We hire out show robots for trade fair stands, and I want our own crew to build a new one: a female humanoid in a long skirt that glides slowly among visitors, turns to them, talks, waves and hands things over. Five a year, all for our own fleet, so the people who build it also repair it in the evening after a show. Few kinds of spare drive, please, and a skirt that comes off for washing without taking the robot apart.

It should stand 1,500 mm tall, give or take 5%, weigh 25 kg so that two of us can lift it into the van, and stay within 650 mm across with its arms down, for doors and aisles. Our chargers are 12 V, and it should last two hours between charges. It must reach 0.4 m/s and cross 4 mm carpet edges. Each hand carries 0.2 kg, at least 500 mm from the shoulder. It should look 60° to either side, turn at the waist by 40° and lift a hand above its shoulder. Near people it has to slow down by itself, and stop if it touches someone's foot. A visitor at the robot and our operator across the stand must both be able to stop it. Afterwards it carries on without swinging its arms about to find its position.

Keep parts and outside work under €8,000 a robot. We have a normal prototype workshop with lathe, mill, saws, welding, printers and an electronics bench. Around us are sheet metal shops, foundries, moulders, gear cutters, spring makers, board houses, coaters, upholsterers and the usual catalogue suppliers.

**Design reasoning**

**1. What a crowded stand asks for**

Three cases size the robot: an arm held straight out with 0.2 kg, a sudden stop with a tall body above a small base, and a visitor in the way of a moving joint. Lifting strength matters little beyond that. At five a year, tooling never pays, so the shapes must suit laser, lathe and printer.

**2. Rolling on sprung drive wheels**

Legs would need far stronger joints and could fall on a visitor. The skirt hides a round base, so the robot rolls. With drive wheels and casters all fixed in height, a carpet edge could lift a drive wheel clear. With sprung casters the tall torso would rock. So the robot stands on four unsprung swivel casters, and each 150 mm drive wheel hangs on a sprung trailing arm. It moves 4.9 mm down (8 × 100/162) and 5.9 mm up.

The spring presses with 33 N, 146 mm behind the pivot, which gives 48 N at the wheel, 100 mm behind it. With the unit's own weight that makes about 65 N.

**3. Weight low down**

The base plate is 4 mm steel, 550 mm in diameter, and a 12 V 20 Ah lead battery stands on it in a tray. Lithium would save kilograms, but lead is cheaper and serves as ballast. A 40 × 40 × 3 aluminium tube carries the body above. My piece-by-piece estimate is 28.5 kg, so I use that for braking and tipping.

**4. Stopping among people**

- Two radar switches, front and back, slow the robot to 0.15 m/s when anything in their view comes within 0.9 m.
- A soft edge round the base switches after 3 mm and gives 14 mm in all. It makes the wheel driver brake both motors. The driver's normal ramp of 1 m/s² would take 11 mm from 0.15 m/s, all that is left, so its stop input is set steeper: 2.5 N m each, under their rated 4 N m, gives 5/0.075 = 67 N, or 2.35 m/s², as long as the tyres grip. That takes a friction of 33.3/(65 − 33.3 × 0.39) = 0.64, as braking eases the wheels. At that rate the robot needs 5 mm from 0.15 m/s, which leaves 6 mm, or 40 ms, for the controls to react.
- A button on the chest, one on the back and a radio receiver, all in series, each drop a contactor. With the back one alone, a visitor in front would have to reach round the robot. Motor power goes, the wheels' spring brakes close, and the computer stays on.
- The operator carries the receiver's own hand transmitter. It sends all the time, and the receiver also stops the robot when the signal is lost for half a second. When the signal comes back or a button is released, motor power returns, but the computer moves nothing until the operator tells it to over its radio link.
- The spring brakes have 1.25 N m each. With 2.5 a stop from full speed would make 67 N × 0.44 m = 29 N m, and the rear casters begin to lift at about 27 with the arms down, or 20 with both held out in front. Half as strong, the brakes make 15 N m and stop the robot in 11 cm instead of 5.

**5. One servo for twelve joints**

Waist, shoulders, arms and neck use the same bus servo, rated 0.82 N m. An outstretched, loaded arm needs about 3.5 N m at the shoulder by estimate, so direct drive fails there. Larger drives would cost more and add a spare type. I add gears instead:

- Waist yaw, shoulder pitch and shoulder roll: 18 to 108 teeth, 0.82 × 6 × 0.95 = 4.7 N m.
- Waist lean: 18 to 180 teeth, 7.8 N m.
- Elbow: 20 to 30 teeth, 1.17 N m against an estimated 0.9.
- Neck and arm twist: direct.

Module 0.6 keeps the shoulder centres at 37.8 mm. At the current limit of 1.8 N m the tooth force is 1,800/5.4 = 333 N. On an 8 mm face that makes about 225 MPa at the pinion's tooth root, so these pinions are C45 steel and their wheels 7075 aluminium. Against a visitor the same current limit leaves up to 115 N in the crook of the elbow, where pinching must be measured before release.

Bearings of their own carry the limbs at eleven of these joints. Only the nodding head rests on its servo's horn at one side, with a bearing at the other. Each geared pinion also has a bearing of its own, in a printed bridge or, at the elbow, in the guard. Dowels locate the bridges, and the servo floats on its screws until the bridge has lined it up.

Waist yaw and both shoulder axes read their angle from a ring magnet on the wheel. The other bus servos have absolute encoders on their outputs. No joint has to search for zero.

**6. A sheet metal chest with leads through its joints**

Shells that carried the arms would need thick walls, and taking one off for a repair would take an arm off with it. Two side plates, two cross plates, a floor and a roof, all 3 mm aluminium, form a box instead. Waist and shoulder pitch turn on hollow shafts with a 13 mm bore, so the main leads run near the axis and twist little.

**7. Fingers driven from the forearm**

The palm is 24 mm thick. A finger servo with its drum and screw head is 24 mm deep, so it leaves no room for walls. The five finger servos therefore sit in the forearm. A tendon closes each finger and a small spring opens each joint. Rated tendon pull is 140/4 = 35 N. The wrist turns on two bearings of its own, which take this pull off its servo.

**8. Skin and skirt**

Moulds for some twenty shells are out of the question at this volume and price. Most shells are printed in PETG, 2.5 mm thick on the torso, and screwed to the frame. The skirt hangs on hook-and-loop tape at the hips, over three 4 mm spring steel hoops. The rear zip and the hoops open, so it comes off sideways.

**Making**

- Laser, with bending where needed: plates, brackets, yokes. Dowel holes are reamed in jigs.
- Lathe: housings, shafts, hubs, posts, drums. Gears are hobbed.
- Filament printing: shells, blocks, bridges, guards. Bearing seats are bored afterwards and the bearings bonded, because a printed bore isn't accurate enough.
- Resin printing: face, skull, palms, finger segments.
- Outside: laser cutting, bending, hobbing, coating, springs, hoops, sewing, circuit boards.

**Assembly and service**

1. Build the wheel units, line each motor up on its hub, and fit wheel units and casters to the base plate.
2. Add deck, power parts, column and battery.
3. Fit the waist unit, then skirt, lean joint and hip shells.
4. Fit the servos' circuit board and the chest floor, build the chest on its left side plate and close it with the right one.
5. Fit side panels, neck, head and shells.
6. Build each arm aside and hang it in its yoke on one axle.
7. Store zeros and limits once, then try every stop.

The battery slides back and lifts out through a notch in the deck.

**Check against the brief**

- Height 1,500 mm ± 5%: met. About 1,530 mm over the head's studs when level, under 1,550 mm nodding.
- Width 650 mm: met, 586 mm over the soft edge.
- Mass 25 kg: missed, about 28.5 kg by estimate. Steel plate and lead battery are the price of a low centre of mass. Without its 5.7 kg battery it is 22.8 kg, which leaves 2.2 kg for a steadier base: may the battery and any ballast go into the van by themselves? The skirt has to be opened for that on every trip, and the battery's leads need a plug.
- 12 V: met. Two hours: to be tested; 240 Wh allows 120 W on average at best, and lead gives less at high current.
- 0.4 m/s: met, 0.5 m/s.
- 4 mm edges: to be tested. The drive wheels have travel enough, 4.9 mm at the smaller end, but the 50 mm casters must climb the edge too.
- Slowing near people: missed straight to the side, as the two radars see 120° each. Two more must look left and right, shielded from the robot's own hands. Seen from the radars' height, a hanging hand is 44° up and one lifted 30° aside only 26°, both within the 60° that a radar sees above its axis. The shield's shape has to be worked out and tried.
- Stopping at a touch: to be tested, on smooth floors too, with only 40 ms for the controls. Missed for a foot set down too late for the radars: from 0.5 m/s it takes 0.5²/4.7 = 53 mm against 11, so a deeper edge at front and back must be worked out.
- Stops at the robot and across the stand: provided, with buttons on chest and back and the operator's transmitter, whose range is to be tested.
- Restart without searching: met. Bus servos without a ring magnet turn 240° at most, within their encoders' one turn.
- 0.2 kg a hand: held by shoulder and elbow by estimate, but missed as a lasting load in the worst poses of arm twist and waist lean (see below). Grip is to be tested. A straight index finger presses with only (35 × 4 − 6)/67 = 2.0 N at its tip, so a pinch suits leaflets and heavier things need closed fingers.
- Reach 500 mm: met, 524 mm at the knuckles, where the load sits, and 596 mm at the fingertips.
- Movements: met. Head ±70° for 60°, waist ±45° for 40°, arm 120° forward for over 90°.
- Five a year, repairs in an evening: not shown; the hours for both must be worked out on the first robot.
- Talking: provided, with two speakers; their loudness on a noisy stand is to be tested.
- Few spares, removable skirt: met. One servo type covers twelve joints, two small types cover wrists and fingers, and one gearmotor type drives the wheels.
- €8,000: not costed; quotes must settle it before release. The common servo, lead battery, printed skin and laser-cut frame serve it.

Weak spots:

- The edge's stop still makes 29 N m, enough to lift the rear casters. It can stay, as 0.15 m/s lifts the robot's weight by 0.15²/19.6 = 1 mm at most, where tipping over takes about √(0.44² + 0.14²) − 0.44 = 0.022 m. For a foot set down too late for the radars it can be 0.5²/19.6 = 13 mm, which must be tried with both arms out in front.
- Sideways, 279 × 0.13 − 65 × 0.26 = 19 N m starts to lift one side. That is a 16 N push at the shoulders. Beyond an estimated 37 N m, or 31 N there, the robot leans about 4° until its edge meets the floor. The casters must stand wider apart, on a base of up to 650 mm over its soft edge; how far has to be worked out and tried for a visitor's push with both arms out to one side and the torso on its stop there, and for a blow on either stop button. They sit 1.17 m up, where 27/1.17 = 23 N on the back one starts to lift the rear casters, and the one on the chest lifts the front ones about as easily. Any low ballast must lift out like the battery, as a 614 mm plate alone takes 1.8 of the 2.2 kg left.
- With both arms reaching as far as they can to one side the lean joint needs about 8.5 N m against 7.8 rated. The arm twist at worst needs 0.89 against 0.82. To hold those poses, the lean needs a wheel of some 220 teeth (9.5 N m) and the arm twist a gear stage. Or may they be for passing through? Then the controller must work out each servo's load from the joint angles, with 0.2 kg in each hand, and after two seconds above a rating draw the arms in.
- The bus servos have no brakes, so after a stop the arms sink, the torso leans onto its stop and the head tips back. How hard a sinking arm presses on a visitor must be worked out, and brakes or springs added if it can hurt.

The model that follows doesn't have the wider stance, the deeper edge, the side radars or the plug in the battery's leads yet. Stance, edge and side radars hold up its release. So do the held poses, the sinking arms, the pinching at the elbows, the quotes, the test of the transmitter's range and the answer about the battery, which decides what the base may weigh.

design.py (build123d, millimetres) builds the pieces and their assembly, and ends with product, the parts list, where each made piece names the folder of its shop programs. Its other words: bodies: what moves as one, the first standing still; joins: how the copies of a body hold; joints: a tree, each at 0 in the pose drawn; stops: copies that meet at the end of a range; couples: gears, screws, belts and cables; rolls: how it runs on the floor; springs: their two ends; cables: drawn only; order: each copy with the way it comes from, and how far; show: about six seconds of the product at work; along: threaded on before the wire is fixed; yearly: how many are made in a year; spec: the ratings, loads, sizes and flows of such a product; drives: what moves each axis; tools: tool points with their payload; tolerances: datums, sizes and fits that matter, by piece. Part 1 of 5:

FILE: design.py
"""Humanoid exhibition robot with a hooped skirt. It faces -y; its left side is +x."""

import functools
import math
from bisect import bisect

from build123d import *


# ---- Pose, in degrees
POSE_LEAN, POSE_ROLL, POSE_ELBOW, POSE_NECK_YAW, POSE_NECK_PITCH = 3, 5, 3, 10, 15
POSE_WRIST = {"left": 38, "right": 20}
POSE_FINGER, POSE_THUMB = 12, 56

# ---- Skeleton
SIDES = {"left": 1, "right": -1}
LEAN_Z, TORSO_Y = 862, -8
SHOULDER_X, SHOULDER_Z = 170, 1198
ELBOW_Y, UPPER_ARM = -6, 290
FOREARM, WRIST_LENGTH = 160, 16
NECK_Y, HEAD_Z = 15, 1335

# ---- Threads, holes and stock
PITCH = {2: 0.4, 2.5: 0.45, 3: 0.5, 4: 0.7, 5: 0.8, 8: 1.25}
CLEAR = {1.7: 1.9, 2: 2.2, 2.2: 2.6, 2.5: 2.7, 2.9: 3.4, 3: 3.4, 4: 4.5, 5: 5.5}
PILOT = {1.7: 1.3, 2.2: 1.7, 2.9: 2.3}  # for tapping screws in plastic
SHEET, THIN, WALL, LEAD_IN, BOND = 3, 2, 2.5, 0.4, 0.05
GROMMETS = {"Neck grommet": (14, 3), "Waist grommet": (20, 4), "Frame grommet": (28, 3), "Deck grommet": (28, 5)}  # hole, plate
# Bore, outside, width, inner ring
BEARINGS = {"6805": (25, 37, 7, 28.8), "6801": (12, 21, 5, 14.9), "6704": (20, 27, 4, 22.2), "F688": (8, 16, 5, 10.6), "695": (5, 13, 4, 7.6), "624": (4, 13, 5, 6.9)}
GRIP, SLIP = 0.01, 0.02  # interference of a turned bearing seat, play of a shaft in its rings; seats in printed pieces are bored, and bonded
SPRING_PIN, OVERTRAVEL = 3.5, 4  # hard stops stand so many degrees beyond the controller's limits
DOWEL, DOWEL_SLIP, PIN_GRIP = 3, 3.03, 0.02  # reamed: sliding in one piece, and so much under size in the other

# ---- Bus servo, Dynamixel X430 face: four M2.5 on 22 x 40, horn with four M2 on a circle of 16 round a raised boss
SERVO_W, SERVO_NOSE, SERVO_TAIL, SERVO_DEPTH = 28.5, 11.25, 35.25, 34
SERVO_HOLES = [(x, y) for y in (8, -32) for x in (-11, 11)]
SERVO_SIDE_HOLES = [(-4, -23), (-28, -11)]
SERVO_SOCKET = (11, -16, -31)
HORN_D, HORN_H, HORN_PCD, HORN_BOSS, HORN_BOSS_H, HORN_WINDOW, HORN_GRIP, SEAT_BORE = 20.5, 2, 16, 8, 2, 21.4, 12.5, 4.2
SERVO_STALL, SERVO_LIMIT, MESH_YIELD = 4.1, 1.8, 0.95  # N m at 12 V and 2.3 A, and at the current limit of 1 A that is set at waist, shoulders and elbows
SERVO_RATED = SERVO_STALL / 5

# ---- Micro servos: half width, nose, tail, below the tabs, above them
FINGER_SERVO, WRIST_SERVO = (4, 6, 17.5, 11, 6), (6, 6, 17, 16, 8)
TAB, TAB_T, TAB_HOLE, SPLINE_D, SPLINE_H = 4, 1.5, 2.2, 4, 3.5
SPLINE_TEETH, SPLINE_ROOT, WRIST_HORN = 25, 3.5, (5, 11)

# ---- Gear stages. Dowel holes that are machined from the bearing seats fix the centres to 0.1, and the backlash leaves 0.2
MODULE, PINION_TEETH, WHEEL_TEETH, LEAN_TEETH, FACE, BACKLASH = 0.6, 18, 108, 180, 8, 0.12
CENTRES, LEAN_CENTRES = (MODULE * (PINION_TEETH + teeth) / 2 for teeth in (WHEEL_TEETH, LEAN_TEETH))
MESH_Z, GUARD_GAP = 21.5, 1.5  # from the servo's face to the teeth, and from the teeth to a guard
PINION_FLANGE, PINION_NECK, PINION_SEAT = 2.5, (9, 12), MESH_Z + FACE + 0.5  # the outboard bearing takes four fifths of the tooth force
BRIDGE_FOOT, BRIDGE_SCREWS, BRIDGE_PINS = 7.5, [(x, y) for x in (-15, 15) for y in (0, -20)], [(-15, -10), (15, -10)]
SERVO_FLOAT = 0.6  # play on a geared servo's screws, which are tightened when the bridge has lined its pinion up
# A ring magnet on the wheel and a sensor beside it read the joint's own angle
MAGNET, MAGNET_SHOULDER, MAGNET_LIFT = (31, 38, 3), 33, 1  # bore, outside, width
SENSOR, SENSOR_R, SENSOR_LUG, SENSOR_HOLES = (24, 7, 3.5), 23.3, 1.5, [(-9, 0), (9, 0)]
ELBOW_MODULE, ELBOW_PINION, ELBOW_WHEEL, ELBOW_FACE, ELBOW_MESH_X, ELBOW_HUB_D = 1.5, 20, 30, 12, 31, 24
ELBOW_PINION_HUB, ELBOW_CENTRES = ELBOW_MESH_X - SERVO_DEPTH / 2 - HORN_H, ELBOW_MODULE * (ELBOW_PINION + ELBOW_WHEEL) / 2
ELBOW_DROP = math.sqrt(ELBOW_CENTRES**2 - ELBOW_Y**2)
ELBOW_SERVO_Z = ELBOW_DROP - UPPER_ARM
GUARD_FOOT, GUARD_SCREWS = 4.5, [(-11.5, -18), (11.5, -18)]

# ---- Shaft unit of the wheels, the waist and the shoulders
HOUSING_D, HOUSING_L, HOUSING_LIP, HOUSING_PCD, RING_CLEAR = 52, 33, 2, 46, 33
FLANGE_D, FLANGE_T, FLANGE_Z, FLANGE_PCD, FLANGE_PILOT = 44, 5, 39, 34, 18
SHAFT_BORE, SHAFT_END, SHAFT_PCD, NOSE_D, SOCKET_DEPTH = 13, 4, 18.5, 28.5, 4.3
HOUSING_PINS = [(-HOUSING_PCD / 2, 0), (HOUSING_PCD / 2, 0)]
HOUSING_PIN_SLIP = 3.07  # their reamed holes in the plate, with room for the error in their distance
DOG_D, DOG_L, DOG_R, DOG_ANGLE = 8, 22, 25, 135  # the hardened dowel in the gear wheel that meets the stop posts
STOP_POST_R, STOP_POST_D, STOP_POST_H, STOP_SPIGOT = 31, 12, 9.5, 7
WAIST_YAW, SHOULDER_PITCH = (1, (-45, 45)), (-1, (-30, 120))  # sense about the shaft, travel

# ---- Swing joint of the shoulders and the waist
YOKE_FRONT, YOKE_BACK, SHOULDER_YOKE_W, WAIST_YOKE_W = -47, 33, 64, 78
BLOCK_X, BLOCK_FRONT, BLOCK_BACK, BLOCK_TAIL = 19, -24, 26, 40.2
BLOCK_WALL = BLOCK_BACK - BLOCK_FRONT - SERVO_DEPTH
BLOCK_L, SWING_HUB_D, SECTOR_W, SECTOR_BORE = CENTRES + BLOCK_TAIL, 32, 33, 15
AXLE_NOSE, AXLE_SCREW_Y, AXLE_HEAD, AXLE_BORE, SWING_SPIGOT = 7, 29, 15, 5.8, 12
WAIST_LEG = [(WAIST_YOKE_W / 2, -7), (33, 13), (12, 20)]  # from the axis; 14 and more stay free under the waist plate at any lean
STOP_PIN, STOP_PIN_L, STOP_BOSS = 8, 45, 17  # 38 deep in solid plastic, which it presses with 11 MPa at the most that a drive gives
WAIST_LEAN, SHOULDER_ROLL = ((26, 0), (-8, 8)), ((21, -45), (0, 90))  # radius and angle of the stop pin in the block, travel
DISC_D, DISC_T, DISC_PCD = 54, 4, 25
DISC_PINS = [(-DISC_PCD / 2, 0), (DISC_PCD / 2, 0)]
YOKE_ROW = [(x, 14) for x in range(-24, 25, 12)]  # small holes by the front bend, set back from it
FOOT_T, FOOT_HOLES = 5, [(x, y) for x in (-22.5, 22.5) for y in (-18, 18)]
EAR_T, EAR_HOLES, EAR_NUT = 8, [(x, y) for x in (-28, 28) for y in (-15, 17)], (4, 7, 3.2)
SHOULDER_COVER_X, SHOULDER_COVER_HOLES = 37, [(-12, -1), (12, -1)]

# ---- Twist unit of the upper arms and the neck, from the servo's face
TWIST_W, TWIST_TOP, TWIST_HUB_TOP, TWIST_SEAT, TWIST_PCD, TWIST_GRIP = 52, 29, 30.5, 8.5, 18, 10
TWIST_HOLES = [(x, y) for x in (-20, 20) for y in (-20, 20)]
DRIVER_PIN, DRIVER_SEAT, DRIVER_BORE, DRIVER_PINS, DRIVER_FLOAT = 3, 3.03, 8.03, [(-7, 0), (7, 0)], 0.5
DRIVER_PIN_ZONE = 0.05  # position tolerance of the pins' holes, in driver and hub
TWIST_Z = -BLOCK_L - SHEET - TWIST_HUB_TOP

# ---- Base
BASE_D, BASE_Z, BASE_T, WHEEL_D, WHEEL_W, TRACK, WHEEL_HUB = 550, 14, 4, 150, 25, 400, 11
BASE_TOP = BASE_Z + BASE_T
EDGE_D, EDGE_GRIP, EDGE_Z = 586, 8, (12.5, 21.5)  # the soft switching edge round the plate: outside, lap, underside and top. It switches at 3 and gives 14
END_WINDOW, INNER_WINDOW = ((-40, 40), (158, 250)), [(95, 50), (40, 135)]  # x and y; corners
WHEEL_WINDOW, MOTOR_WINDOW = ((182, 250), (-62, 62)), ((15, 130), (-28, 28))  # x and y
BEARING_X, MOTOR_X, MOTOR_D, MOTOR_L, MOTOR_PCD, MOTOR_PILOT, MOTOR_SHAFT = 145, 113, 42, 110, 35, 25, 10
BRAKE_D, BRAKE_L, MOTOR_SOCKET = 32, 14, -85
DRIVE_HUB_L, SET_SCREW_Z, KEY_W, KEY_TOP, KEYWAY_TOP = 23, -17, 3, 6.2, 6.4  # DIN 6885 key, 3 x 3
MOTOR_POSTS, MOTOR_POST_D = [(x, y) for x in (-32, 32) for y in (-18, 18)], 10
MOTOR_FLOAT = 1.2  # play on the posts' screws, which are tightened when the hub has lined the motor up
# Each wheel unit trails on a pivot and is pressed down with 65 N; the four casters carry the rest
PIVOT_Y, PIVOT_Z, PIVOT_D, PIVOT_BOSS, PIVOT_SPAN, PIVOT_W, PIVOT_FEET = -100, 39, 10, 17, (104, 166), 28, [(-17, 0), (17, 0)]
BUSH_D, BUSH_BORE, BUSH_FLANGE, BUSH_PCD, BUSH_FLOAT = 18, PIVOT_D + 0.1, (32, 4), 25, 0.3
ARM_FOOT, ARM_FOOT_OUT, ARM_DROOP, ARM_BUMP = (30, 62), 30, 8, 9  # at the foot, which makes 5 down and 6 up at the wheel
SPRING_AT, SPRING_POST, SPRING_HOLE = (162, 46), (8, 13.5, 19), 10.5  # neck, shank and head of the post
WHEEL_SPRING, SPRING_FITTED = (1.6, 17.5, 5, 38), 28  # wire, outside, coils, free length: 33 N fitted, 62 N at the upper stop
CASTER_AT, CASTER_H, CASTER_D, CASTER_TRAIL, CASTER_WELL, CASTER_STEM = (130, 174), 62, 50, 18, 96, 8
CASTER_FEET, CASTER_BRACKET = [(x, y) for x in (-70, 70) for y in (-13, 13)], (80, 44)  # half length, width
BATTERY, BATTERY_Y, STRAP_W, STRAP_T = (181, 77, 167), 80, 25, 1.2
TRAY_T, TRAY_HALF, TRAY_LIP, TRAY_SCREWS = 1.5, 104, 10, [(x, y) for x in (-95, 95) for y in (-10, 10)]  # their heads stop the battery endwise
DECK_Z, DECK_T, DECK_POSTS = 205, 5, [(side * x, y) for side in (-1, 1) for x, y in ((80, -122), (132, 85))]
DECK, DECK_WAY, DECK_NOTCH = [(96, -154), (150, -62), (150, 104)], (0, -72), (95, 72)  # the battery slides back and lifts out through the notch
TIE_Z, TIED_X, TIED_Y = (370, 580), 22, 12
RADAR, RADAR_Z, RADAR_HOLES = (30, 34, 12), 470, [(0, -23), (0, 23)]  # it looks through the cloth, above the hoops
COLUMN_W, COLUMN_WALL, COLUMN_FLANGE, COLUMN_HOLES = 40, 3, 110, [(x, y) for x in (-45, 45) for y in (-45, 45)]
POST_D, POST_L, LONG_POST_D = 12, 66, 16
HIP_Z = 785
COLUMN_Z = (DECK_Z + 2 * DECK_T, HIP_Z - POST_L - DECK_T)
# Electrical units: case length, width, height, pitch of the two fixing holes
UNITS = {"Fuse holder": (50, 22, 20, 64), "Contactor": (46, 44, 45, 64), "Wheel driver": (80, 56, 24, 94), "Radio stop": (50, 40, 20, 64),
         "Hand converter": (64, 34, 20, 80), "Logic converter": (64, 34, 20, 80), "Amplifier": (64, 34, 16, 80), "Computer": (90, 62, 26, 104)}
LUG_T = 3
DECK_UNITS = {"Fuse holder": (105, 25), "Contactor": (105, -35), "Wheel driver": (0, -120), "Radio stop": (-105, -20)}

# ---- Skirt, inside the cloth. Rows: height, half width, half depth, sag between the eight seams
CLOTH, TAPE_W, HEM_BAND, HOOP_WIRE, SLEEVE_RISE = 1, 15, 13, 4, 3
ZIP_W, SKIRT_SLIT, HOOP_ARC, FERRULE = 24, 0.4, 358, (4.8, 50)  # the rear seam and the hoops open, and the skirt comes off sideways
SKIRT = [[(22, 287, 287, 0), (32, 286, 286, 0), (42, 285, 285, 0)],
         [(42, 285, 285, 0), (70, 272, 272, 4), (105, 251, 251, 7), (150, 237, 237, 5), (205, 231, 231, 0)],
         [(205, 231, 231, 0), (238, 211, 211, 4), (280, 196, 196, 6), (335, 186, 186, 4), (388, 181, 181, 0)],
         [(388, 181, 181, 0), (440, 170, 168, 3), (520, 157, 151, 4), (630, 141, 128, 3), (750, 123, 104, 0)],
         [(750, 123, 104, 0), (773, 123, 104, 0)]]
HOOPS = {"Hem hoop": (39, 285), "Middle hoop": (202, 231), "Upper hoop": (385, 181)}  # height, radius of the cloth
BAND_HOLES, HIP_SHELL_HOLES = [(x, y) for x in (-75, 75) for y in (-66, 66)], [(92, -30), (86, 46)]
HIP_SHELL = [(778, 140, 110), (800, 139, 109), (816, 135, 105), (829, 129, 99), (838, 119, 90)]
WAIST_OPENING, COLLAR_D, COLLAR_T, BUCKLE = 132, 160, 4, (74, 54)
BUCKLE_SCREW, BUCKLE_SEAT = (40, 806), -105.5
SWITCH_AT, SWITCH_HOLE, JACK_D = (98, 12), (13, 27), 8

# ---- Torso frame
WAIST_Z, WAIST_T, WAIST_POSTS = 898, 4, [(x, y) for x in (-55, 55) for y in (-32, 25)]
SECTOR_WINDOW = 40  # half width of the waist plate's window: 14 and more stay free beside the sector at any lean
FLOOR_Z, ROOF_Z, SIDE_X, FRAME_Y = WAIST_Z + WAIST_T + POST_L, 1246, 83, 58
CHEST_DECK_Y, DECK_FLANGE, CROSS_Z, CROSS_FLANGE = 42, 22, (993, 1218), 20.5
DECK_SCREW_Y, DECK_SCREW_UP, CROSS_SCREW_Y, CROSS_SCREW_Z = 26, 14, 42, (1002, 1036, 1180)
UNIT_Z, COMPUTER_Z, STOP_Z = (1022, 1062, 1102), 1085, 1165
CHEST_SCREWS = [(x * s, z) for x, z in ((61, 1206), (66, 1135)) for s in (-1, 1)]
RIB_SCREWS, BELLY_SCREWS = [(-68, 1062), (68, 1062)], [(-22, 1000), (22, 1000)]
PANEL_X, PANEL_Z, PANEL_SCREWS = 118, 1066, [(-28, 1110), (28, 1110), (0, 1235)]
STAY_Z, STAY_FEET, STAY_HEAD = 1003, [(-13, 0), (13, 0)], [(-8, 87), (8, 87)]
BOARD, BOARD_Y, BOARD_Z, BOARD_T = (130, 56), 52, 935, 1.6
BOARD_HOLES, BOARD_FEET = [(-60, -23), (-60, 2), (60, -23), (60, 23)], [(-40, 44), (40, 44)]
BOARD_WALL, BOARD_ROOM, BOARD_COVER_SCREW = (47, 48.5), (65.3, 79, 990), (43, 922)  # the wall before its soldered side; side, back and top inside its cover
BOARD_INLET, SOCKET_ROW, ARM_SOCKETS = 38, 19, {"hand": -24, "elbow": 33, "arm twist": 39.5, "shoulder roll": 46, "shoulder pitch": 52.5}
BOARD_SOCKETS = {"waist yaw": -14, "neck pitch": -7, "neck yaw": 0, "waist lean": 7, "computer": 14,
                 **{f"{name} {joint}": side * x for name, side in SIDES.items() for joint, x in ARM_SOCKETS.items()}}
SPEAKER, SPEAKER_X, SPEAKER_Y, SPEAKER_Z, SPEAKER_HOLES = (24, 44, 12), 45.5, -78, 931, [(0, -25), (0, 25)]  # one behind each row of vents

# ---- Torso skin: the middle section (y, z), from the belly over the shoulders to the back, and its crown across the width
TORSO = [(-89, 880), (-90, 940), (-96, 992), (-105, 1031), (-112, 1072), (-116, 1115), (-113, 1160), (-103, 1200), (-91, 1225), (-76, 1246), (-57, 1264),
         (-32, 1278), (0, 1284), (34, 1281), (58, 1266), (70, 1238), (74, 1195), (74, 1140), (74, 1070), (73, 980), (72, 880)]
TORSO_MIDDLE, CROWN_FRONT, CROWN_TOP, CROWN_BACK = (10, 1100), 0.26, 0.13, 0.08  # lost at the side panel
SEAM_Y, NECK_OPENING, TRIM_T = 8, (37, 44), 2
CHEST_SEAM, BELLY_SEAM = [(37, 1079), (92, 1107), (PANEL_X, 1107)], [(34, 1018), (82, 982)]
TRIM = [(40, 1069), (108, 1102), (108, 1300), (77, 1300), (77, 1112), (34, 1089)]
TRIM_SLOTS, TRIM_SLOT = [(93, 1119 + 25 * k) for k in range(5)], (23, 12)
ARCH = [(38, 1031), (90, 992), (90, 962), (73, 962), (73, 971), (31, 1006)]
SHIELD, SHIELD_FIELD = [(0, 1104), (37, 1126), (37, 1200)], [(0, 1111), (31, 1129.5), (31, 1194)]
BELLY_GROOVE, PANEL_SEAM_Z, BELLY_LINE_Z, SEAM = (56, 3), 1224, 967, 0.8
BELLY_VENTS = [(48 - k, 947 - 7 * k) for k in range(6)]

# ---- Upper arm
LINK_T, LINK_TOP, LINK_W, LINK_R, LINK_SCREWS = 4, -175, 36, 14, [(0, -185), (0, -205)]
CORE_FRONT = -20
ARM_COVER = [(-270, 23.5, -22.5), (-168, 27.5, -27.5)]  # height, half width, front
ARM_COVER_SCREWS = [(x, z) for x in (-7.5, 7.5) for z in (-235, -251)] + [(10, -178), (10, -195)]
ARM_SIDE_SCREWS = [(-4, -213), (12, -213)]
APRON_W, APRON_TOP, ARM_COVER_END = 33, -244, -256  # the cover ends in a soft apron, which gives way to a finger in the crook of the elbow
APRON_PEGS, APRON_PEG_D = [(x, z) for x, z in ARM_COVER_SCREWS if z < APRON_TOP], 5.5  # it hangs on the bosses of two cover screws
CLIP, ARM_CLIP, CORE_BACK = (5.4, 1, 6, 8), (4, -211), 18  # bore, band, width, reach; its screw
NIP_WEDGE = [(12.5, -2.5), (18.5, -8), (18.5, 4.5), (12.5, 0.5)]  # from the pitch point, across and along the line of centres
ELBOW_SCREW_X, ELBOW_PIN_X, ELBOW_CAP_D = 5, 26.5, 30

# ---- Forearm. Rows: height under the elbow, half width, front, back
FOREARM_ROWS = [(-FOREARM, 14, -14, 14), (-135, 16, -17, 17), (-115, 19, -21, 21), (-95, 21, -24, 24.5), (-72, 22, -25, 25),
                (-50, 21.5, -24, 25), (-36, 19.5, -21, 23), (-26, 16, -15, 19), (-12, 12, -9, 11)]
FOREARM_WALL, FOREARM_ROOM, FOREARM_LID = 2, (-140, -28), (-139, -24)
BED_Y, BED_T, BRIDGE_Z, SHELF_Z, BED_FOOT, BED_EYE = -1, 9, -67, -90, -102, (-14.8, -10.8)
DRUMS = {"ring": (10.6, -43), "middle": (0, -43), "index": (-10.6, -43), "little": (11.5, -80), "thumb": (-11.5, -80)}
BED_SCREWS, LID_SCREWS = [(-14, BRIDGE_Z), (14, BRIDGE_Z)], [(BRIDGE_Z, -22), (-89, -21.5), (-134, -14)]  # the lid's: height, seat
DRUM_D, DRUM_H, DRUM_GROOVE, DRUM_EYE, DRUM_LIFT = 10, 4.5, (1, 2.5), 0.8, 0.5
HAND_BOARD, HAND_BOARD_Y, HAND_BOARD_Z, HAND_BOARD_HOLES = (20, 42), 14.5, -51, [(x, down) for x in (-6, 6) for down in (17, -18)]
HAND_INLET, HAND_INLET_PITCH, HAND_PLUG = -10, 3.96, (13, 11, 16.5)  # JST VH, three poles: its place above the board's middle, as for the sockets; the room for its plug
HAND_SOCKETS = {"ring": (6.5, 12.2), "middle": (6.5, 5.5), "little": (6.5, -1.2), "index": (-6.5, 12.2), "wrist": (-6.5, 5.5), "thumb": (-6.5, -1.2)}
# The hatch over the board, its opening and its screws; the upper one also holds the clip for the leads
HATCH, HATCH_OPENING, HATCH_Y = [(10, -19), (16, -33), (16, -72), (11, -81)], [(10.6, -29), (12, -36), (12, -73)], 25
HATCH_SCREWS, HATCH_RIB = [(4, -24), (0, -77)], 16
WRIST_D, WRIST_BORE, WRIST_SOCKET, WRIST_WINDOW, WRIST_SEAT = 27, 5.9, 18, (-137, -117), 18
WINDOW_FLOOR, WINDOW_R, LINER_D, LINER_TOP, WRIST_SCREW_SEAT = -1.5, 2, 6, -135, (4.6, 11)
WRIST_SLOT = 5.1  # its depth: the servo's horn and the head of its screw have end float in it

# ---- Hand. Rows: height under the wrist, palm side, back, thumb side, little finger side
PALM_ROWS = [(-50, -7.5, 7.5, -28.5, 28.5), (-38, -10.5, 11, -29, 29), (-24, -12, 12, -28, 27.5), (-10, -12, 12, -23, 22), (0, -11, 11, -16, 16)]
KNUCKLE_Z, KNUCKLES = -58, {"index": -21, "middle": -7, "ring": 7, "little": 21}
# The open thumb stands out from the palm, beside the fingers' way; it closes toward the index finger, leaning in, and ends at the palm
THUMB_AT, THUMB_OPEN, THUMB_LEAN, THUMB_TRAVEL = (-12, -36, -28), 95, 28, 65
PHALANX = {"Long phalanx": 26, "Short phalanx": 21, "Finger tip": 20}
DIGITS = {"index": ("Long", "Short"), "middle": ("Long", "Long"), "ring": ("Long", "Short"), "little": ("Short", "Short"), "thumb": ("Long",)}
FINGER_T, FINGER_W, KNUCKLE_R, KNUCKLE_GAP, TONGUE, FINGER_PIN, FINGER_TRAVEL = 12, 12.6, 5.6, 0.5, 8, 2.5, 80
FINGER_PIN_SEAT = FINGER_PIN - 0.03  # reamed; the pins are pressed in, and drift out again
# The tendons are UHMWPE braid, which slides well and stretches 1 at the rated 35 N
TENDON_D, TENDON_R, TENDON_GROOVE, TENDON_WAY, TENDON_FLARE = 0.5, 4, 1, 2, 1.5  # radius on drums and knuckles, their groove, the way between them, its mouths
# A like torsion spring opens every finger joint: 6 N mm straight and 14 N mm closed, against 3 N mm of a finger's weight
COIL_WIRE, COIL_R, COIL_TURNS, COIL_PITCH, COIL_PRELOAD, COIL_HUB = 0.5, 4, 4, 0.52, 55, 6
COIL_Y, COIL_LEGS, COIL_POCKET = -3.7, (9, 5.5), (-TONGUE / 2, -1.2)  # the long leg lies at COIL_Y, in the fork; the short one in the tongue
TENDON_CORE = 2 * TENDON_R - TENDON_D
HAND_BACK, HAND_COVER_SCREWS = 9, [(-11, -20), (11, -20)]

# ---- Neck and head
NECK_ROWS = [(0, 26, -29, 29), (14, 29, -32, 33), (32, 26, -25, 26), (48, 22, -19, 19), (76, 22, -18, 18)]
NECK_Z = ROOF_Z - SHEET + TWIST_HUB_TOP
FORK_X, FORK_W, FORK_TOP, FORK_HOLES = 25, 28, 27, [(x, y) for x in (-10, 10) for y in (-7, 7)]
FORK_GAP, NECK_PIN_FLANGE, NECK_PIN_LEAD, NECK_PIN_SCREWS = 1, (16, 3), 0.5, [(-5, 0), (5, 0)]  # on the idler side
NECK_CHEEK, NECK_PIN_L = FORK_X - SHEET - FORK_GAP, SHEET + FORK_GAP + BEARINGS["624"][2]
NECK_PITCH = (-25, 25)
NECK_STOP = NECK_PITCH[1] + OVERTRAVEL  # without power the head sinks back, until its fork lies on a lug of the neck post
NECK_LUG_W, NECK_LUG_FACE, NECK_LUG_FOOT = 12, (11, 15), -8  # between the fork's screws; its face along the fork's web and its foot, from the axis
MASK_Y, MASK_W, MASK_Z, MASK_WIDEST, MASK_SCREWS, MASK_LUG_X = -54, 60, (-28, 153), 70, [(-46, 48), (-46, 92)], 53
MASK_DEPTH = [(-28, 6), (-26, 20), (-21, 32), (-12, 37), (0, 40), (20, 40), (45, 40), (65, 39), (85, 41), (110, 37), (130, 29), (145, 16), (153, 3)]
NOSE = [(-28, 0), (11, 0), (16, 5), (22, 16), (28, 16.5), (45, 10), (66, 2.5), (82, 0), (153, 0)]
# Features of the face: x, z, spread across, spread upward, height
FEATURES = [(27, 67, 14, 10, -6.5), (28, 65, 9, 4.5, 3.5), (25, 82, 18, 5, 1.5), (33, 36, 15, 15, 3), (10, 22, 5, 5, 5), (0, 4.5, 16, 3.5, 2.6), (0, -5, 13, 3.8, 2.8), (0, -20, 14, 6, 1)]
# Skull rows: y, half width, underside, crown, widest
SKULL_ROWS = [(MASK_Y, 64, -31, 157, 70), (-40, 64, -29, 158, 71), (-22, 64, 1, 158, 78), (0, 63, 10, 159, 84), (40, 60, 13, 162, 88),
              (72, 52, 22, 158, 92), (95, 37, 44, 144, 95), (108, 17, 76, 118, 97)]
SKULL_FULL, STUD_D, STUD_PEG, STUD_PEG_L, STUD_SEAT, STUD_RAKE, SKULL_SEAM = 2.3, 28, 6, 4, 4.5, 0.25, -32
STUDS = {"Stud": (17, 16), "Long stud": (14, 34)}  # tip, length
# Rings of studs: y, piece, angles from the crown on each side
STUD_RINGS = [(-14, "Stud", (52, 88, 124)), (20, "Stud", (0, 34, 68, 102, 134)), (54, "Long stud", (18, 54)), (54, "Stud", (90, 124)), (86, "Long stud", (0, 50, 102, 152))]


# ======== Modelling aids: all but the sums work inside the open BuildPart or BuildSketch

ADD, CUT, KEEP = Mode.ADD, Mode.SUBTRACT, Mode.INTERSECT
CENTRE = [(0, 0)]
Z_TO_X, Z_TO_MINUS_X = Rot(0, 90, 0) * Rot(0, 0, 90), Rot(0, -90, 0) * Rot(0, 0, 90)  # own x runs along +y
Z_TO_Y, Z_TO_MINUS_Y, OVER = Rot(-90, 0, 0), Rot(90, 0, 0), Rot(0, 180, 0)


def polar(radius, angle):
    return radius * math.cos(math.radians(angle)), radius * math.sin(math.radians(angle))


def four(circle, start=45):
    return [polar(circle / 2, start + 90 * k) for k in range(4)]


def shifted(points, du=0, dv=0):
    return [(u + du, v + dv) for u, v in points]


def both_sides(points):
    """Points of the left half, then their mirror images in reverse."""
    return [*points, *[(-u, v) for u, v in reversed(points) if u]]


def curve(rows, at):
    """The row at a station, on curves that pass through the given rows without overshoot."""
    rates = [[(v - u) / (b[0] - a[0]) for u, v in zip(a, b)] for a, b in zip(rows, rows[1:])]
    slopes = [rates[0], *([2 * p * q / (p + q) if p * q > 0 else 0 for p, q in zip(a, b)] for a, b in zip(rates, rates[1:])), rates[-1]]
    k = min(max(bisect([row[0] for row in rows], at) - 1, 0), len(rows) - 2)
    h = rows[k + 1][0] - rows[k][0]
    t = (at - rows[k][0]) / h
    return [(1 + 2 * t) * (1 - t) ** 2 * a + t * (1 - t) ** 2 * h * p + t * t * (3 - 2 * t) * b + t * t * (t - 1) * h * q
            for a, b, p, q in zip(rows[k], rows[k + 1], slopes[k], slopes[k + 1])][1:]


def stations(start, end, count):
    return [start + (end - start) * k / (count - 1) for k in range(count)]


def across(axis, at):
    """The sketch plane square to an axis: X holds (y, z), Y holds (x, z) and looks along -y, Z holds (x, y)."""
    return {"X": Plane.YZ.offset(at), "Y": Plane.XZ.offset(-at), "Z": Plane.XY.offset(at)}[axis]


def block(x, y, z, mode=ADD):
    with Locations((sum(x) / 2, sum(y) / 2, sum(z) / 2)):
        Box(abs(x[1] - x[0]), abs(y[1] - y[0]), abs(z[1] - z[0]), mode=mode)


def bosses(d, points, span, axis="Z", mode=ADD):
    with Locations(*[across(axis, sum(span) / 2).location * Pos(*point) for point in points]):
        Cylinder(d / 2, abs(span[1] - span[0]), mode=mode)


def holes(d, points, span, axis="Z"):
    bosses(d, points, span, axis, CUT)


def tapped(size, points, face, depth, axis="Z"):
    """Blind threads from a face, drilled two pitches deeper; depth counts along the axis."""
    holes(size, points, (face, face + depth), axis)
    holes(round(size - PITCH[size], 1), points, (face, face + depth + math.copysign(2 * PITCH[size], depth)), axis)


def prism(points, span, axis="Z", mode=ADD, radius=0):
    with BuildSketch(across(axis, sum(span) / 2)) as outline:
        with BuildLine():
            FilletPolyline(*points, radius=radius, close=True) if radius else Polyline(*points, close=True)
        make_face()
    extrude(outline.sketch, abs(span[1] - span[0]) / 2, both=True, mode=mode)


def slab(u, v, span, radius, axis="Z", mode=ADD):
    prism([(u[0], v[0]), (u[1], v[0]), (u[1], v[1]), (u[0], v[1])], span, axis, mode, radius)


def turned(*corners, mode=ADD):
    """A body of revolution about Z through corners (diameter, z); a third number chamfers that corner."""
    flat, points = [Vector(c[0] / 2, c[1]) for c in corners], []
    for k, corner in enumerate(corners):
        near = (flat[k - 1], flat[(k + 1) % len(flat)])
        points += [flat[k] + (other - flat[k]).normalized() * corner[2] for other in near] if len(corner) > 2 else [flat[k]]
    with BuildSketch(Plane.XZ) as half:
        with BuildLine():
            Polyline(*points, close=True)
        make_face()
    revolve(half.sketch, Axis.Z, mode=mode)


def folded(path, t, width, axis):
    """Sheet with square bends along an axis: path is its middle line; the inside radius is one thickness."""
    points = [Vector(*p) for p in path]
    normals = [(b - a).normalized().cross(Vector(0, 0, t / 2)) for a, b in zip(points, points[1:])]
    mitres = [normals[0], *(a + b for a, b in zip(normals, normals[1:])), normals[-1]]
    turns = [a.cross(b).Z > 0 for a, b in zip(normals, normals[1:])]
    with BuildSketch(across(axis, sum(width) / 2)) as section:
        with BuildLine():
            for side in (1, -1):
                FilletPolyline(*[p + m * side for p, m in zip(points, mitres)], radius=[2 * t if left == (side > 0) else t for left in turns])
            for k in (0, -1):
                Line(points[k] + mitres[k], points[k] - mitres[k])
        make_face()
    extrude(section.sketch, (width[1] - width[0]) / 2, both=True)


def channel(sides, web, tips, t, width, axis):
    """A U, by its outer faces: the two sides, the web, and where the legs end."""
    a, b, floor = sides[0] + t / 2, sides[1] - t / 2, web + math.copysign(t / 2, tips - web)
    folded([(a, tips), (a, floor), (b, floor), (b, tips)], t, width, axis)


def hat(half, height, foot, t, width):
    """A hat section along Y with its feet on z = 0; half and height are inside sizes."""
    x, z = half + t / 2, height + t / 2
    folded([(-foot, t / 2), (-x, t / 2), (-x, z), (x, z), (x, t / 2), (foot, t / 2)], t, (-width / 2, width / 2), "Y")


def round_end(radius, centre, start, span, axis):
    """Keeps only a strip that runs from start and ends in a half circle about centre."""
    with BuildSketch(across(axis, sum(span) / 2)) as strip:
        with Locations((0, centre)):
            Circle(radius)
        with Locations((0, (centre + start) / 2)):
            Rectangle(2 * radius, abs(centre - start))
    extrude(strip.sketch, (span[1] - span[0]) / 2, both=True, mode=KEEP)


def cut_teeth(module, count, span):
    """Involute gaps, 20 degrees, with a tooth on +X."""
    pitch, angle = module * count / 2, math.radians(20)
    base, root, tip = pitch * math.cos(angle), pitch - 1.25 * module, pitch + module + 0.2

    def half_tooth(r):
        roll = math.acos(min(base / r, 1))
        return math.degrees((math.pi * module / 2 - BACKLASH * module) / (2 * pitch) + math.tan(angle) - angle - math.tan(roll) + roll)

    radii = stations(max(base, root), tip, 5)
    with BuildSketch(across("Z", span[0] - 0.01)) as gaps:
        with BuildSketch(mode=Mode.PRIVATE) as gap:
            with BuildLine():
                flanks = [[polar(r, start + way * half_tooth(r)) for r in radii] for start, way in ((0, 1), (360 / count, -1))]
                feet = [polar(root, half_tooth(radii[0])), polar(root, 360 / count - half_tooth(radii[0]))]
                for flank, foot in zip(flanks, feet):
                    Spline(*flank)
                    if root < base:
                        Line(foot, flank[0])
                ThreePointArc(feet[0], polar(root, 180 / count), feet[1])
                Line(flanks[0][-1], flanks[1][-1])
            make_face()
        with PolarLocations(0, count):
            add(gap.sketch)
    extrude(gaps.sketch, span[1] - span[0] + 0.02, dir=(0, 0, 1), mode=CUT)


def oval_point(u0, u1, v0, v1, mid, full, angle):
    """A point of a section that is widest at mid; full is 2 for an ellipse, more for a squarer one."""
    c, s = polar(1, angle)
    r = (abs(c) ** full + abs(s) ** full) ** (-1 / full)
    return (u0 + u1) / 2 + (u1 - u0) / 2 * r * c, mid + r * s * (v1 - mid if s > 0 else mid - v0)


def hull(row_at, span, full, wall=0, axis="Z", count=16):
    """A smooth solid through the sections row_at(station) = (u0, u1, v0, v1, widest); with a wall, the room inside it."""
    fine, run, wires = stations(*span, 200), [0], []
    for a, b in zip(fine, fine[1:]):  # sections at even steps along the outline, or the loft bulges
        run.append(run[-1] + math.hypot(b - a, max(abs(v - u) for u, v in zip(row_at(a), row_at(b)))))
    for step in stations(0, run[-1], count):
        at = curve(list(zip(run, fine)), step)[0]
        row, before, after = row_at(at), row_at(at - 0.5), row_at(at + 0.5)
        sides = [row[i] + wall * math.hypot(1, after[i] - before[i]) * (-1 if i % 2 else 1) for i in range(4)]
        points = [across(axis, at).from_local_coords(oval_point(*sides, row[4], full, 15 * k + 90)) for k in range(24)]
        wires.append(Wire([Edge.make_spline(points, periodic=True, parameters=list(range(25)))]))
    return Solid.make_loft(wires)


def servo_seat(span, centre=(0, 0), axis="Z", way=1, play=0.2):
    """The horn's window and the four screw holes of a bus servo; way -1 turns its tail round."""
    holes(HORN_WINDOW, [centre], span, axis)
    holes(2.5 + play, shifted([(u, v * way) for u, v in SERVO_HOLES], *centre), span, axis)


def shaft_seat(span, centre=(0, 0), axis="Z"):
    """The opening, screw holes and dowel holes for a bearing housing; the rim keeps the outer ring in."""
    holes(RING_CLEAR, [centre], span, axis)
    holes(CLEAR[3], shifted(four(HOUSING_PCD), *centre), span, axis)
    holes(HOUSING_PIN_SLIP, shifted(HOUSING_PINS, *centre), span, axis)


def stop_posts(sense, travel):
    """Where the two posts stand that the dog of a gear wheel meets."""
    reach = (DOG_D + STOP_POST_D) / 2
    beyond = OVERTRAVEL + math.degrees(math.acos((DOG_R**2 + STOP_POST_R**2 - reach**2) / (2 * DOG_R * STOP_POST_R)))
    return [polar(STOP_POST_R, DOG_ANGLE + sense * (end + way * beyond)) for end, way in zip(travel, (-1, 1))]


def gear_seat(span, centre, axis, way=1):
    """All holes of a geared shaft: housing, servo, pinion bridge, sensor and stop posts; way -1 turns them round."""
    def placed(points, down=0):
        return shifted([(way * u, way * (v - down)) for u, v in points], *centre)

    shaft_seat(span, centre)
    servo_seat(span, placed(CENTRE, CENTRES)[0], way=way, play=SERVO_FLOAT)
    holes(3, placed(BRIDGE_SCREWS, CENTRES), span)
    holes(DOWEL - PIN_GRIP, placed(BRIDGE_PINS, CENTRES), span)
    holes(2, placed(SENSOR_HOLES, SENSOR_R), span)
    holes(STOP_SPIGOT, placed(stop_posts(*axis)), span)


def bush(bore, outside, length):
    with BuildPart() as part:
        turned((bore, 0, 0.3), (outside, 0, 0.3), (outside, length, 0.3), (bore, length, 0.3))
    return part.part


def mirror_image(shape):
    with BuildPart() as part:
        add(shape)
        mirror(about=Plane.YZ, mode=Mode.REPLACE)
    return part.part


# ======== Base and column

AXLE_Z = WHEEL_D / 2


def caster_seats():
    """(name, place) of the four casters; their brackets lie along the rim."""
    x, y = CASTER_AT
    return [(f"{end} {name}", Pos(side * x, way * y, 0) * Rot(0, 0, -side * way * math.degrees(math.atan2(x, y))))
            for end, way in (("front", -1), ("rear", 1)) for name, side in (("left", 1), ("right", -1))]


def make_base_plate():
    span = (0, BASE_T)
    with BuildPart() as part:
        bosses(BASE_D, CENTRE, span)
        for side in (-1, 1):
            for x, y in (WHEEL_WINDOW, MOTOR_WINDOW):
                slab([side * u for u in x], y, span, 8, mode=CUT)
            slab(END_WINDOW[0], [side * v for v in END_WINDOW[1]], span, 12, mode=CUT)
            prism(both_sides([(u, side * v) for u, v in INNER_WINDOW]), span, mode=CUT, radius=10)
        with Locations(*[at for _, at in caster_seats()]):
            holes(CASTER_WELL, CENTRE, span)
            holes(4, CASTER_FEET, span)
        slab((-STRAP_W / 2 - 3, STRAP_W / 2 + 3), (BATTERY_Y - BATTERY[1] / 2 - 6, BATTERY_Y), span, 2, mode=CUT)  # the strap's way round the tray
        holes(4, shifted(TRAY_SCREWS, 0, BATTERY_Y) + both_sides([SPRING_AT]), span)
        holes(5, both_sides(shifted(PIVOT_FEET, sum(PIVOT_SPAN) / 2, PIVOT_Y)), span)
        holes(CLEAR[5], DECK_POSTS, span)
    return part.part


def make_motor_bracket():
    """Stands on four posts of the bearing bracket, so that the motor follows the axle. z runs along the motor's shaft from its face, y points up."""
    with BuildPart() as part:
        slab((-40, 40), (-26, 26), (0, SHEET), 6)
        holes(MOTOR_PILOT + 0.2, CENTRE, (0, SHEET))
        holes(CLEAR[4], four(MOTOR_PCD), (0, SHEET))
        holes(4 + MOTOR_FLOAT, MOTOR_POSTS, (0, SHEET))
    return part.part


def make_motor_post():
    return post(MOTOR_POST_D, BEARING_X - MOTOR_X - 2 * SHEET, 4, 9)


PIVOT, ARM_FOOT_Z = (PIVOT_Y, PIVOT_Z - AXLE_Z), BASE_TOP + ARM_DROOP
PIVOT_L = PIVOT_SPAN[1] - PIVOT_SPAN[0] - 2 * SHEET


def make_bearing_bracket_left():
    """The wheel's trailing arm: x runs aft, y up, z outward. The spring presses on its foot, which meets the base plate below and the post's shoulder above."""
    floor, span, (start, end) = ARM_FOOT_Z - AXLE_Z, (-SHEET, 0), ARM_FOOT
    with BuildPart() as part:
        folded([(-20, -SHEET / 2), (floor + SHEET / 2, -SHEET / 2), (floor + SHEET / 2, ARM_FOOT_OUT)], SHEET, ARM_FOOT, "X")
        prism([*shifted([polar(PIVOT_BOSS, angle) for angle in (125, 290)], *PIVOT), (-36, -30), (start, -30), (end, -30), (end, -14), (38, 28), (-40, 28)], span)
        bosses(2 * PIVOT_BOSS, [PIVOT], span)
        shaft_seat(span)
        holes(CLEAR[4], MOTOR_POSTS, span)
        holes(BUSH_D + 0.2, [PIVOT], span)
        holes(3, shifted(four(BUSH_PCD), *PIVOT), span)
        holes(SPRING_HOLE, [(SPRING_AT[1], SPRING_AT[0] - BEARING_X)], (floor, floor + SHEET), "Y")
    return part.part


def make_bearing_bracket_right():
    return mirror_image(make_bearing_bracket_left())


def make_pivot_fork():
    half, height = PIVOT_L / 2 + SHEET, PIVOT_Z - BASE_TOP
    with BuildPart() as part:
        channel((-half, half), 0, height + PIVOT_W / 2 + 1, SHEET, (-PIVOT_W / 2, PIVOT_W / 2), "Y")
        round_end(PIVOT_W / 2, height, -1, (-half - 1, half + 1), "X")
        holes(CLEAR[5], [(0, height)], (-half, half), "X")
        holes(CLEAR[5], PIVOT_FEET, (0, SHEET))
    return part.part


def make_pivot_pin():
    return post(PIVOT_D, PIVOT_L)


def make_pivot_bush():
    """z = 0 is the outer face of the arm."""
    (flange, thick), start = BUSH_FLANGE, PIVOT_SPAN[0] + SHEET + BUSH_FLOAT - BEARING_X
    end, seat = start + PIVOT_L - 2 * BUSH_FLOAT, -SHEET - thick
    with BuildPart() as part:
        turned((BUSH_BORE, start, 0.6), (BUSH_D, start, LEAD_IN), (BUSH_D, seat), (flange, seat), (flange, -SHEET), (BUSH_D, -SHEET), (BUSH_D, end, LEAD_IN), (BUSH_BORE, end, 0.6))
        holes(CLEAR[3], four(BUSH_PCD), (seat, -SHEET))
    return part.part


SPRING_SEAT = ARM_DROOP + SHEET + SPRING_FITTED


def make_spring_post():
    (neck, shank, head), shoulder, top = SPRING_POST, ARM_DROOP + SHEET + ARM_BUMP, SPRING_SEAT + THIN
    with BuildPart() as part:
        turned((CLEAR[4], 0), (neck, 0, 0.3), (neck, shoulder), (shank, shoulder, 0.3), (shank, SPRING_SEAT), (head, SPRING_SEAT), (head, top, 0.3), (CLEAR[4], top))
    return part.part


def make_wheel_spring():
    wire, outside, _, _ = WHEEL_SPRING
    with BuildPart() as part:
        turned((outside - 2 * wire, 0), (outside, 0), (outside, SPRING_FITTED), (outside - 2 * wire, SPRING_FITTED))
    return part.part


def make_caster_bracket():
    height, (half, width) = CASTER_H - BASE_TOP, CASTER_BRACKET
    with BuildPart() as part:
        hat(CASTER_WELL / 2 + 2, height, half, SHEET, width)
        holes(CASTER_STEM + 0.4, CENTRE, (height, height + SHEET))
        holes(CLEAR[4], CASTER_FEET, (0, SHEET))
    return part.part


TRAY_W = BATTERY[1] / 2 + 1 + TRAY_T


def make_battery_tray():
    with BuildPart() as part:
        channel((-TRAY_W, TRAY_W), 0, TRAY_LIP, TRAY_T, (-TRAY_HALF, TRAY_HALF), "X")
        holes(CLEAR[4], TRAY_SCREWS, (0, TRAY_T))
    return part.part


def unit_holes(name):
    return [(side * UNITS[name][3] / 2, 0) for side in (-1, 1)]


def make_deck():
    span = (0, DECK_T)
    with BuildPart() as part:
        prism(both_sides(DECK), span, radius=12)
        holes(CLEAR[5], DECK_POSTS, span)
        holes(5, COLUMN_HOLES, span)
        holes(GROMMETS["Deck grommet"][0], [DECK_WAY, *CENTRE], span)
        slab((-DECK_NOTCH[0], DECK_NOTCH[0]), (DECK_NOTCH[1], BASE_D), span, 3, mode=CUT)
        for name, at in DECK_UNITS.items():
            holes(3, shifted(unit_holes(name), *at), span)
    return part.part

def post(d, length, thread=5, depth=11):
    with BuildPart() as part:
        turned((0, 0), (d, 0, 0.5), (d, length, 0.5), (0, length))
        tapped(thread, CENTRE, 0, depth)
        tapped(thread, CENTRE, length, -depth)
    return part.part


def make_long_post():
    return post(LONG_POST_D, DECK_Z - BASE_TOP)


def make_post():
    return post(POST_D, POST_L)


def make_column():
    half = COLUMN_W / 2
    with BuildPart() as part:
        block((-half, half), (-half, half), (0, COLUMN_Z[1] - COLUMN_Z[0]))
        block((COLUMN_WALL - half, half - COLUMN_WALL), (COLUMN_WALL - half, half - COLUMN_WALL), (0, COLUMN_Z[1]), CUT)
        holes(3, shifted(RADAR_HOLES, 0, RADAR_Z - COLUMN_Z[0]), (-half, half), "Y")
    return part.part


def make_column_flange():
    half = COLUMN_FLANGE / 2
    with BuildPart() as part:
        slab((-half, half), (-half, half), (0, DECK_T), 10)
        holes(CLEAR[5], COLUMN_HOLES, (0, DECK_T))
        holes(COLUMN_W - 2 * COLUMN_WALL - 1, CENTRE, (0, DECK_T))
    return part.part


HIP_WAYS, WAY_D = [(-88, 12), (88, 12)], GROMMETS["Frame grommet"][0]


def make_hip_plate():
    span, (_, a, b, _) = (0, SHEET), SKIRT[-1][0]
    with BuildPart() as part:
        extrude(Face(Wire(skirt_panels(0, a - 2, b - 2, 0))), SHEET)
        gear_seat(span, (0, 0), WAIST_YAW, -1)
        holes(CLEAR[5], COLUMN_HOLES, span)
        holes(CLEAR[2.9], BAND_HOLES, span)
        holes(3, both_sides(HIP_SHELL_HOLES), span)
        holes(WAY_D, HIP_WAYS, span)
    return part.part


# ======== Shaft unit: z runs along the shaft from the plate that carries the housing

SHAFT_D, SEAT_D, RING_W, _ = BEARINGS["6805"]
OUTER_BEARING_Z = HOUSING_L - HOUSING_LIP - RING_W


def make_bearing_housing():
    lip = HOUSING_L - HOUSING_LIP
    with BuildPart() as part:
        turned((SEAT_D - GRIP, 0, LEAD_IN), (HOUSING_D, 0, 0.5), (HOUSING_D, HOUSING_L, 1), (RING_CLEAR, HOUSING_L), (RING_CLEAR, lip), (SEAT_D - GRIP, lip))
        tapped(3, four(HOUSING_PCD), 0, 7)
        holes(DOWEL - PIN_GRIP, HOUSING_PINS, (0, 6))
    return part.part


def make_bearing_spacer():
    return bush(RING_CLEAR, SEAT_D - 0.2, OUTER_BEARING_Z - RING_W)


def make_shaft_spacer():
    """Between the inner rings, which the gear wheel or the drive hub clamps on the shaft."""
    return bush(SHAFT_D + 0.1, NOSE_D, OUTER_BEARING_Z - RING_W)


def make_stop_post():
    """z = 0 is its foot; the spigot takes the blow, and an M5 screw holds the foot down."""
    spigot, end = STOP_SPIGOT - 0.03, 0.3 - SHEET
    with BuildPart() as part:
        turned((5, end), (spigot, end, 0.3), (spigot, 0), (STOP_POST_D, 0), (STOP_POST_D, STOP_POST_H, 0.5), (5, STOP_POST_H))
    return part.part


def make_joint_shaft():
    shoulder, under, pilot = OUTER_BEARING_Z + RING_W, FLANGE_Z - FLANGE_T, FLANGE_Z + 2.5
    with BuildPart() as part:
        turned((SHAFT_BORE, -SHAFT_END, 0.5), (SHAFT_D - SLIP, -SHAFT_END, 0.5), (SHAFT_D - SLIP, shoulder), (NOSE_D, shoulder), (NOSE_D, under), (FLANGE_D, under, LEAD_IN),
               (FLANGE_D, FLANGE_Z, LEAD_IN), (FLANGE_PILOT - 0.1, FLANGE_Z), (FLANGE_PILOT - 0.1, pilot, LEAD_IN), (SHAFT_BORE, pilot, 1))
        holes(4, four(FLANGE_PCD), (under, FLANGE_Z))
        tapped(3, four(SHAFT_PCD), -SHAFT_END, 11)
    return part.part


def shaft_socket():
    """Corners of the nose that centres on the shaft's end and bears on the inner ring."""
    return (SHAFT_D + 0.05, -SOCKET_DEPTH), (SHAFT_D + 0.05, 0, 0.3), (NOSE_D, 0)


MAGNET_Z = -SHEET - MAGNET_LIFT - MAGNET[2]


def make_gear_wheel():
    tip, back, seat = MODULE * (WHEEL_TEETH + 2), -MESH_Z - FACE, MAGNET_Z + MAGNET[2]
    with BuildPart() as part:
        turned((SHAFT_BORE, -SOCKET_DEPTH), *shaft_socket(), (NOSE_D, seat), (MAGNET[0], seat, 0.3), (MAGNET[0], MAGNET_Z), (MAGNET_SHOULDER, MAGNET_Z), (MAGNET_SHOULDER, -MESH_Z),
               (tip, -MESH_Z), (tip, back), (SHAFT_BORE, back, 0.5))
        holes(CLEAR[3], four(SHAFT_PCD), (back, 0))
        holes(DOG_D - PIN_GRIP, both_sides([polar(DOG_R, DOG_ANGLE)]), (back, -MESH_Z))  # for the dog of a left or a right joint
        cut_teeth(MODULE, WHEEL_TEETH, (back, -MESH_Z))
    return part.part


def make_drive_hub():
    with BuildPart() as part:
        turned((MOTOR_SHAFT + 0.03, -SOCKET_DEPTH), *shaft_socket(), (NOSE_D, -DRIVE_HUB_L, 0.5), (MOTOR_SHAFT + 0.03, -DRIVE_HUB_L, LEAD_IN))
        holes(CLEAR[3], four(SHAFT_PCD), (-DRIVE_HUB_L, 0))
        holes(4, [(0, SET_SCREW_Z)], (0, NOSE_D), "Y")
        block((-KEY_W / 2, KEY_W / 2), (0, KEYWAY_TOP), (-DRIVE_HUB_L, -SOCKET_DEPTH), CUT)
    return part.part


def horn_socket():
    """Corners of the recess that centres a hub on the horn's boss."""
    return (0, HORN_BOSS_H + 0.5), (HORN_BOSS + 0.05, HORN_BOSS_H + 0.5), (HORN_BOSS + 0.05, 0, 0.3)


def make_pinion():
    """The screws' heads pass beside the teeth, and the neck lets the hob run out."""
    (bore, _, width, _), (neck, run_out) = BEARINGS["695"], PINION_NECK
    tip, start, seat = MODULE * (PINION_TEETH + 2), MESH_Z - HORN_H, PINION_SEAT - HORN_H
    with BuildPart() as part:
        turned(*horn_socket(), (HORN_D - 0.5, 0), (HORN_D - 0.5, PINION_FLANGE), (tip, PINION_FLANGE), (tip, start - run_out), (neck, start - run_out), (neck, start),
               (tip, start), (tip, start + FACE), (bore + 2, start + FACE), (bore + 2, seat), (bore - SLIP, seat), (bore - SLIP, seat + width, LEAD_IN), (0, seat + width))
        holes(CLEAR[2], four(HORN_PCD, 0), (0, PINION_FLANGE))
        cut_teeth(MODULE, PINION_TEETH, (start, start + FACE))
    return part.part


def pinion_bridge(foot):
    """Carries the pinion's outboard bearing and keeps fingers out of the mesh; z runs from the servo's face."""
    _, outside, width, _ = BEARINGS["695"]
    top, half, plate = PINION_SEAT + width + 1, outside / 2 + 4, (foot, foot + BRIDGE_FOOT)
    with BuildPart() as part:
        slab((-BLOCK_X, BLOCK_X), (-25, 5), plate, 3)
        prism([(-22, foot), (0, foot), (0, top), (-12, top)], (-half, half), "X")
        bosses(2 * half, CENTRE, (foot, top))
        holes(MODULE * (LEAN_TEETH + 2) + 2 * GUARD_GAP, [(0, LEAN_CENTRES)], (foot, PINION_SEAT))
        turned((0, 0), (HORN_WINDOW, 0), (HORN_WINDOW, 8), (outside + 1.5, 8), (outside + 1.5, PINION_SEAT - 0.7), (outside + 2 * BOND, PINION_SEAT),
               (outside + 2 * BOND, PINION_SEAT + width), (outside - 2, PINION_SEAT + width), (outside - 2, top), (0, top), mode=CUT)
        block((-outside / 2, outside / 2), (0, half), (foot, PINION_SEAT), CUT)
        holes(CLEAR[3], BRIDGE_SCREWS, plate)
        holes(DOWEL_SLIP, BRIDGE_PINS, plate)
    return part.part


def make_tall_bridge():
    return pinion_bridge(SHEET)


# ======== Swing joint: the axis is Y, the servo hangs toward -z

AXLE_D, AXLE_SEAT, AXLE_RING_W, AXLE_RING = BEARINGS["6801"]
SHOULDER_REACH, WAIST_REACH = SHOULDER_X - SIDE_X - FLANGE_Z, LEAN_Z - HIP_Z - SHEET - FLANGE_Z
SWING_HUB = BLOCK_FRONT - YOKE_FRONT - SHEET


def yoke_holes(reach, middle, axis, pins):
    """The legs are reamed in line, for the wheel's spigot and the axle's head; the ends of the arc are the joint's hard stops."""
    (radius, _), travel = axis
    half = (travel[1] - travel[0]) / 2 + OVERTRAVEL - math.degrees(0.3 / radius)
    holes(FLANGE_PILOT + 0.1, CENTRE, (0, SHEET))
    holes(CLEAR[4], four(FLANGE_PCD), (0, SHEET))
    holes(CLEAR[3], shifted(four(DISC_PCD), 0, reach), (YOKE_FRONT, 0), "Y")
    holes(SPRING_PIN, shifted(pins, 0, reach), (YOKE_FRONT, 0), "Y")
    holes(SWING_SPIGOT, [(0, reach)], (YOKE_FRONT, 0), "Y")
    holes(AXLE_HEAD, [(0, reach)], (0, YOKE_BACK), "Y")
    with BuildSketch(across("Y", YOKE_BACK)) as arc:
        SlotArc(Edge.make_three_point_arc(*shifted([polar(radius, middle + k * half) for k in (-1, 0, 1)], 0, reach)), STOP_PIN + 0.6)
    extrude(arc.sketch, SHEET, both=True, mode=CUT)


def make_shoulder_yoke():
    half = SHOULDER_YOKE_W / 2
    with BuildPart() as part:
        channel((YOKE_FRONT, YOKE_BACK), 0, SHOULDER_REACH + half + 1, SHEET, (-half, half), "X")
        round_end(half, SHOULDER_REACH, -1, (YOKE_FRONT - 1, YOKE_BACK + 1), "Y")
        yoke_holes(SHOULDER_REACH, 90, SHOULDER_ROLL, [(v, u) for u, v in DISC_PINS])
        holes(CLEAR[2.5], YOKE_ROW, (YOKE_FRONT, 0), "Y")
    return part.part


def make_waist_yoke():
    half, top = WAIST_YOKE_W / 2, WAIST_REACH + WAIST_LEG[-1][1]
    with BuildPart() as part:
        channel((YOKE_FRONT, YOKE_BACK), 0, top + 1, SHEET, (-half, half), "X")
        prism(both_sides([(half, -8), *shifted(WAIST_LEG, 0, WAIST_REACH)]), (YOKE_FRONT - 1, YOKE_BACK + 1), "Y", KEEP, 5)
        yoke_holes(WAIST_REACH, 180, WAIST_LEAN, DISC_PINS)
    return part.part


def make_shoulder_disc():
    with BuildPart() as part:
        turned((0, 0), (DISC_D, 0), (DISC_D, DISC_T, 1), (0, DISC_T))
        holes(CLEAR[3], four(DISC_PCD), (0, DISC_T))
    return part.part


SWING_MESH = (MESH_Z - BLOCK_WALL, MESH_Z - BLOCK_WALL + FACE)  # from the block's face


def swing_hub():
    """Corners of the hub on the yoke's front leg: its spigot, the thread for the axle's screw, and the axle's socket."""
    spigot, end = SWING_SPIGOT - 0.05, SWING_HUB + SHEET - 0.3
    return ((SWING_HUB_D, SWING_MESH[1]), (SWING_HUB_D, SWING_HUB, 0.5), (spigot, SWING_HUB), (spigot, end, LEAD_IN), (5, end),
            (5, AXLE_NOSE + 0.5), (AXLE_D + SLIP, AXLE_NOSE + 0.5), (AXLE_D + SLIP, 0, 0.3))


def make_swing_wheel():
    """Fixed to the yoke's front leg."""
    tip, (start, end), seat = MODULE * (WHEEL_TEETH + 2), SWING_MESH, MAGNET_LIFT + MAGNET[2]
    with BuildPart() as part:
        turned((AXLE_RING, 0), (AXLE_RING, MAGNET_LIFT), (MAGNET[0], MAGNET_LIFT, 0.3), (MAGNET[0], seat), (MAGNET_SHOULDER, seat), (MAGNET_SHOULDER, start), (tip, start), (tip, end), *swing_hub())
        holes(SPRING_PIN, DISC_PINS, (MAGNET_LIFT, SWING_HUB))
        tapped(3, four(DISC_PCD), SWING_HUB, -9)
        cut_teeth(MODULE, WHEEL_TEETH, SWING_MESH)
    return part.part
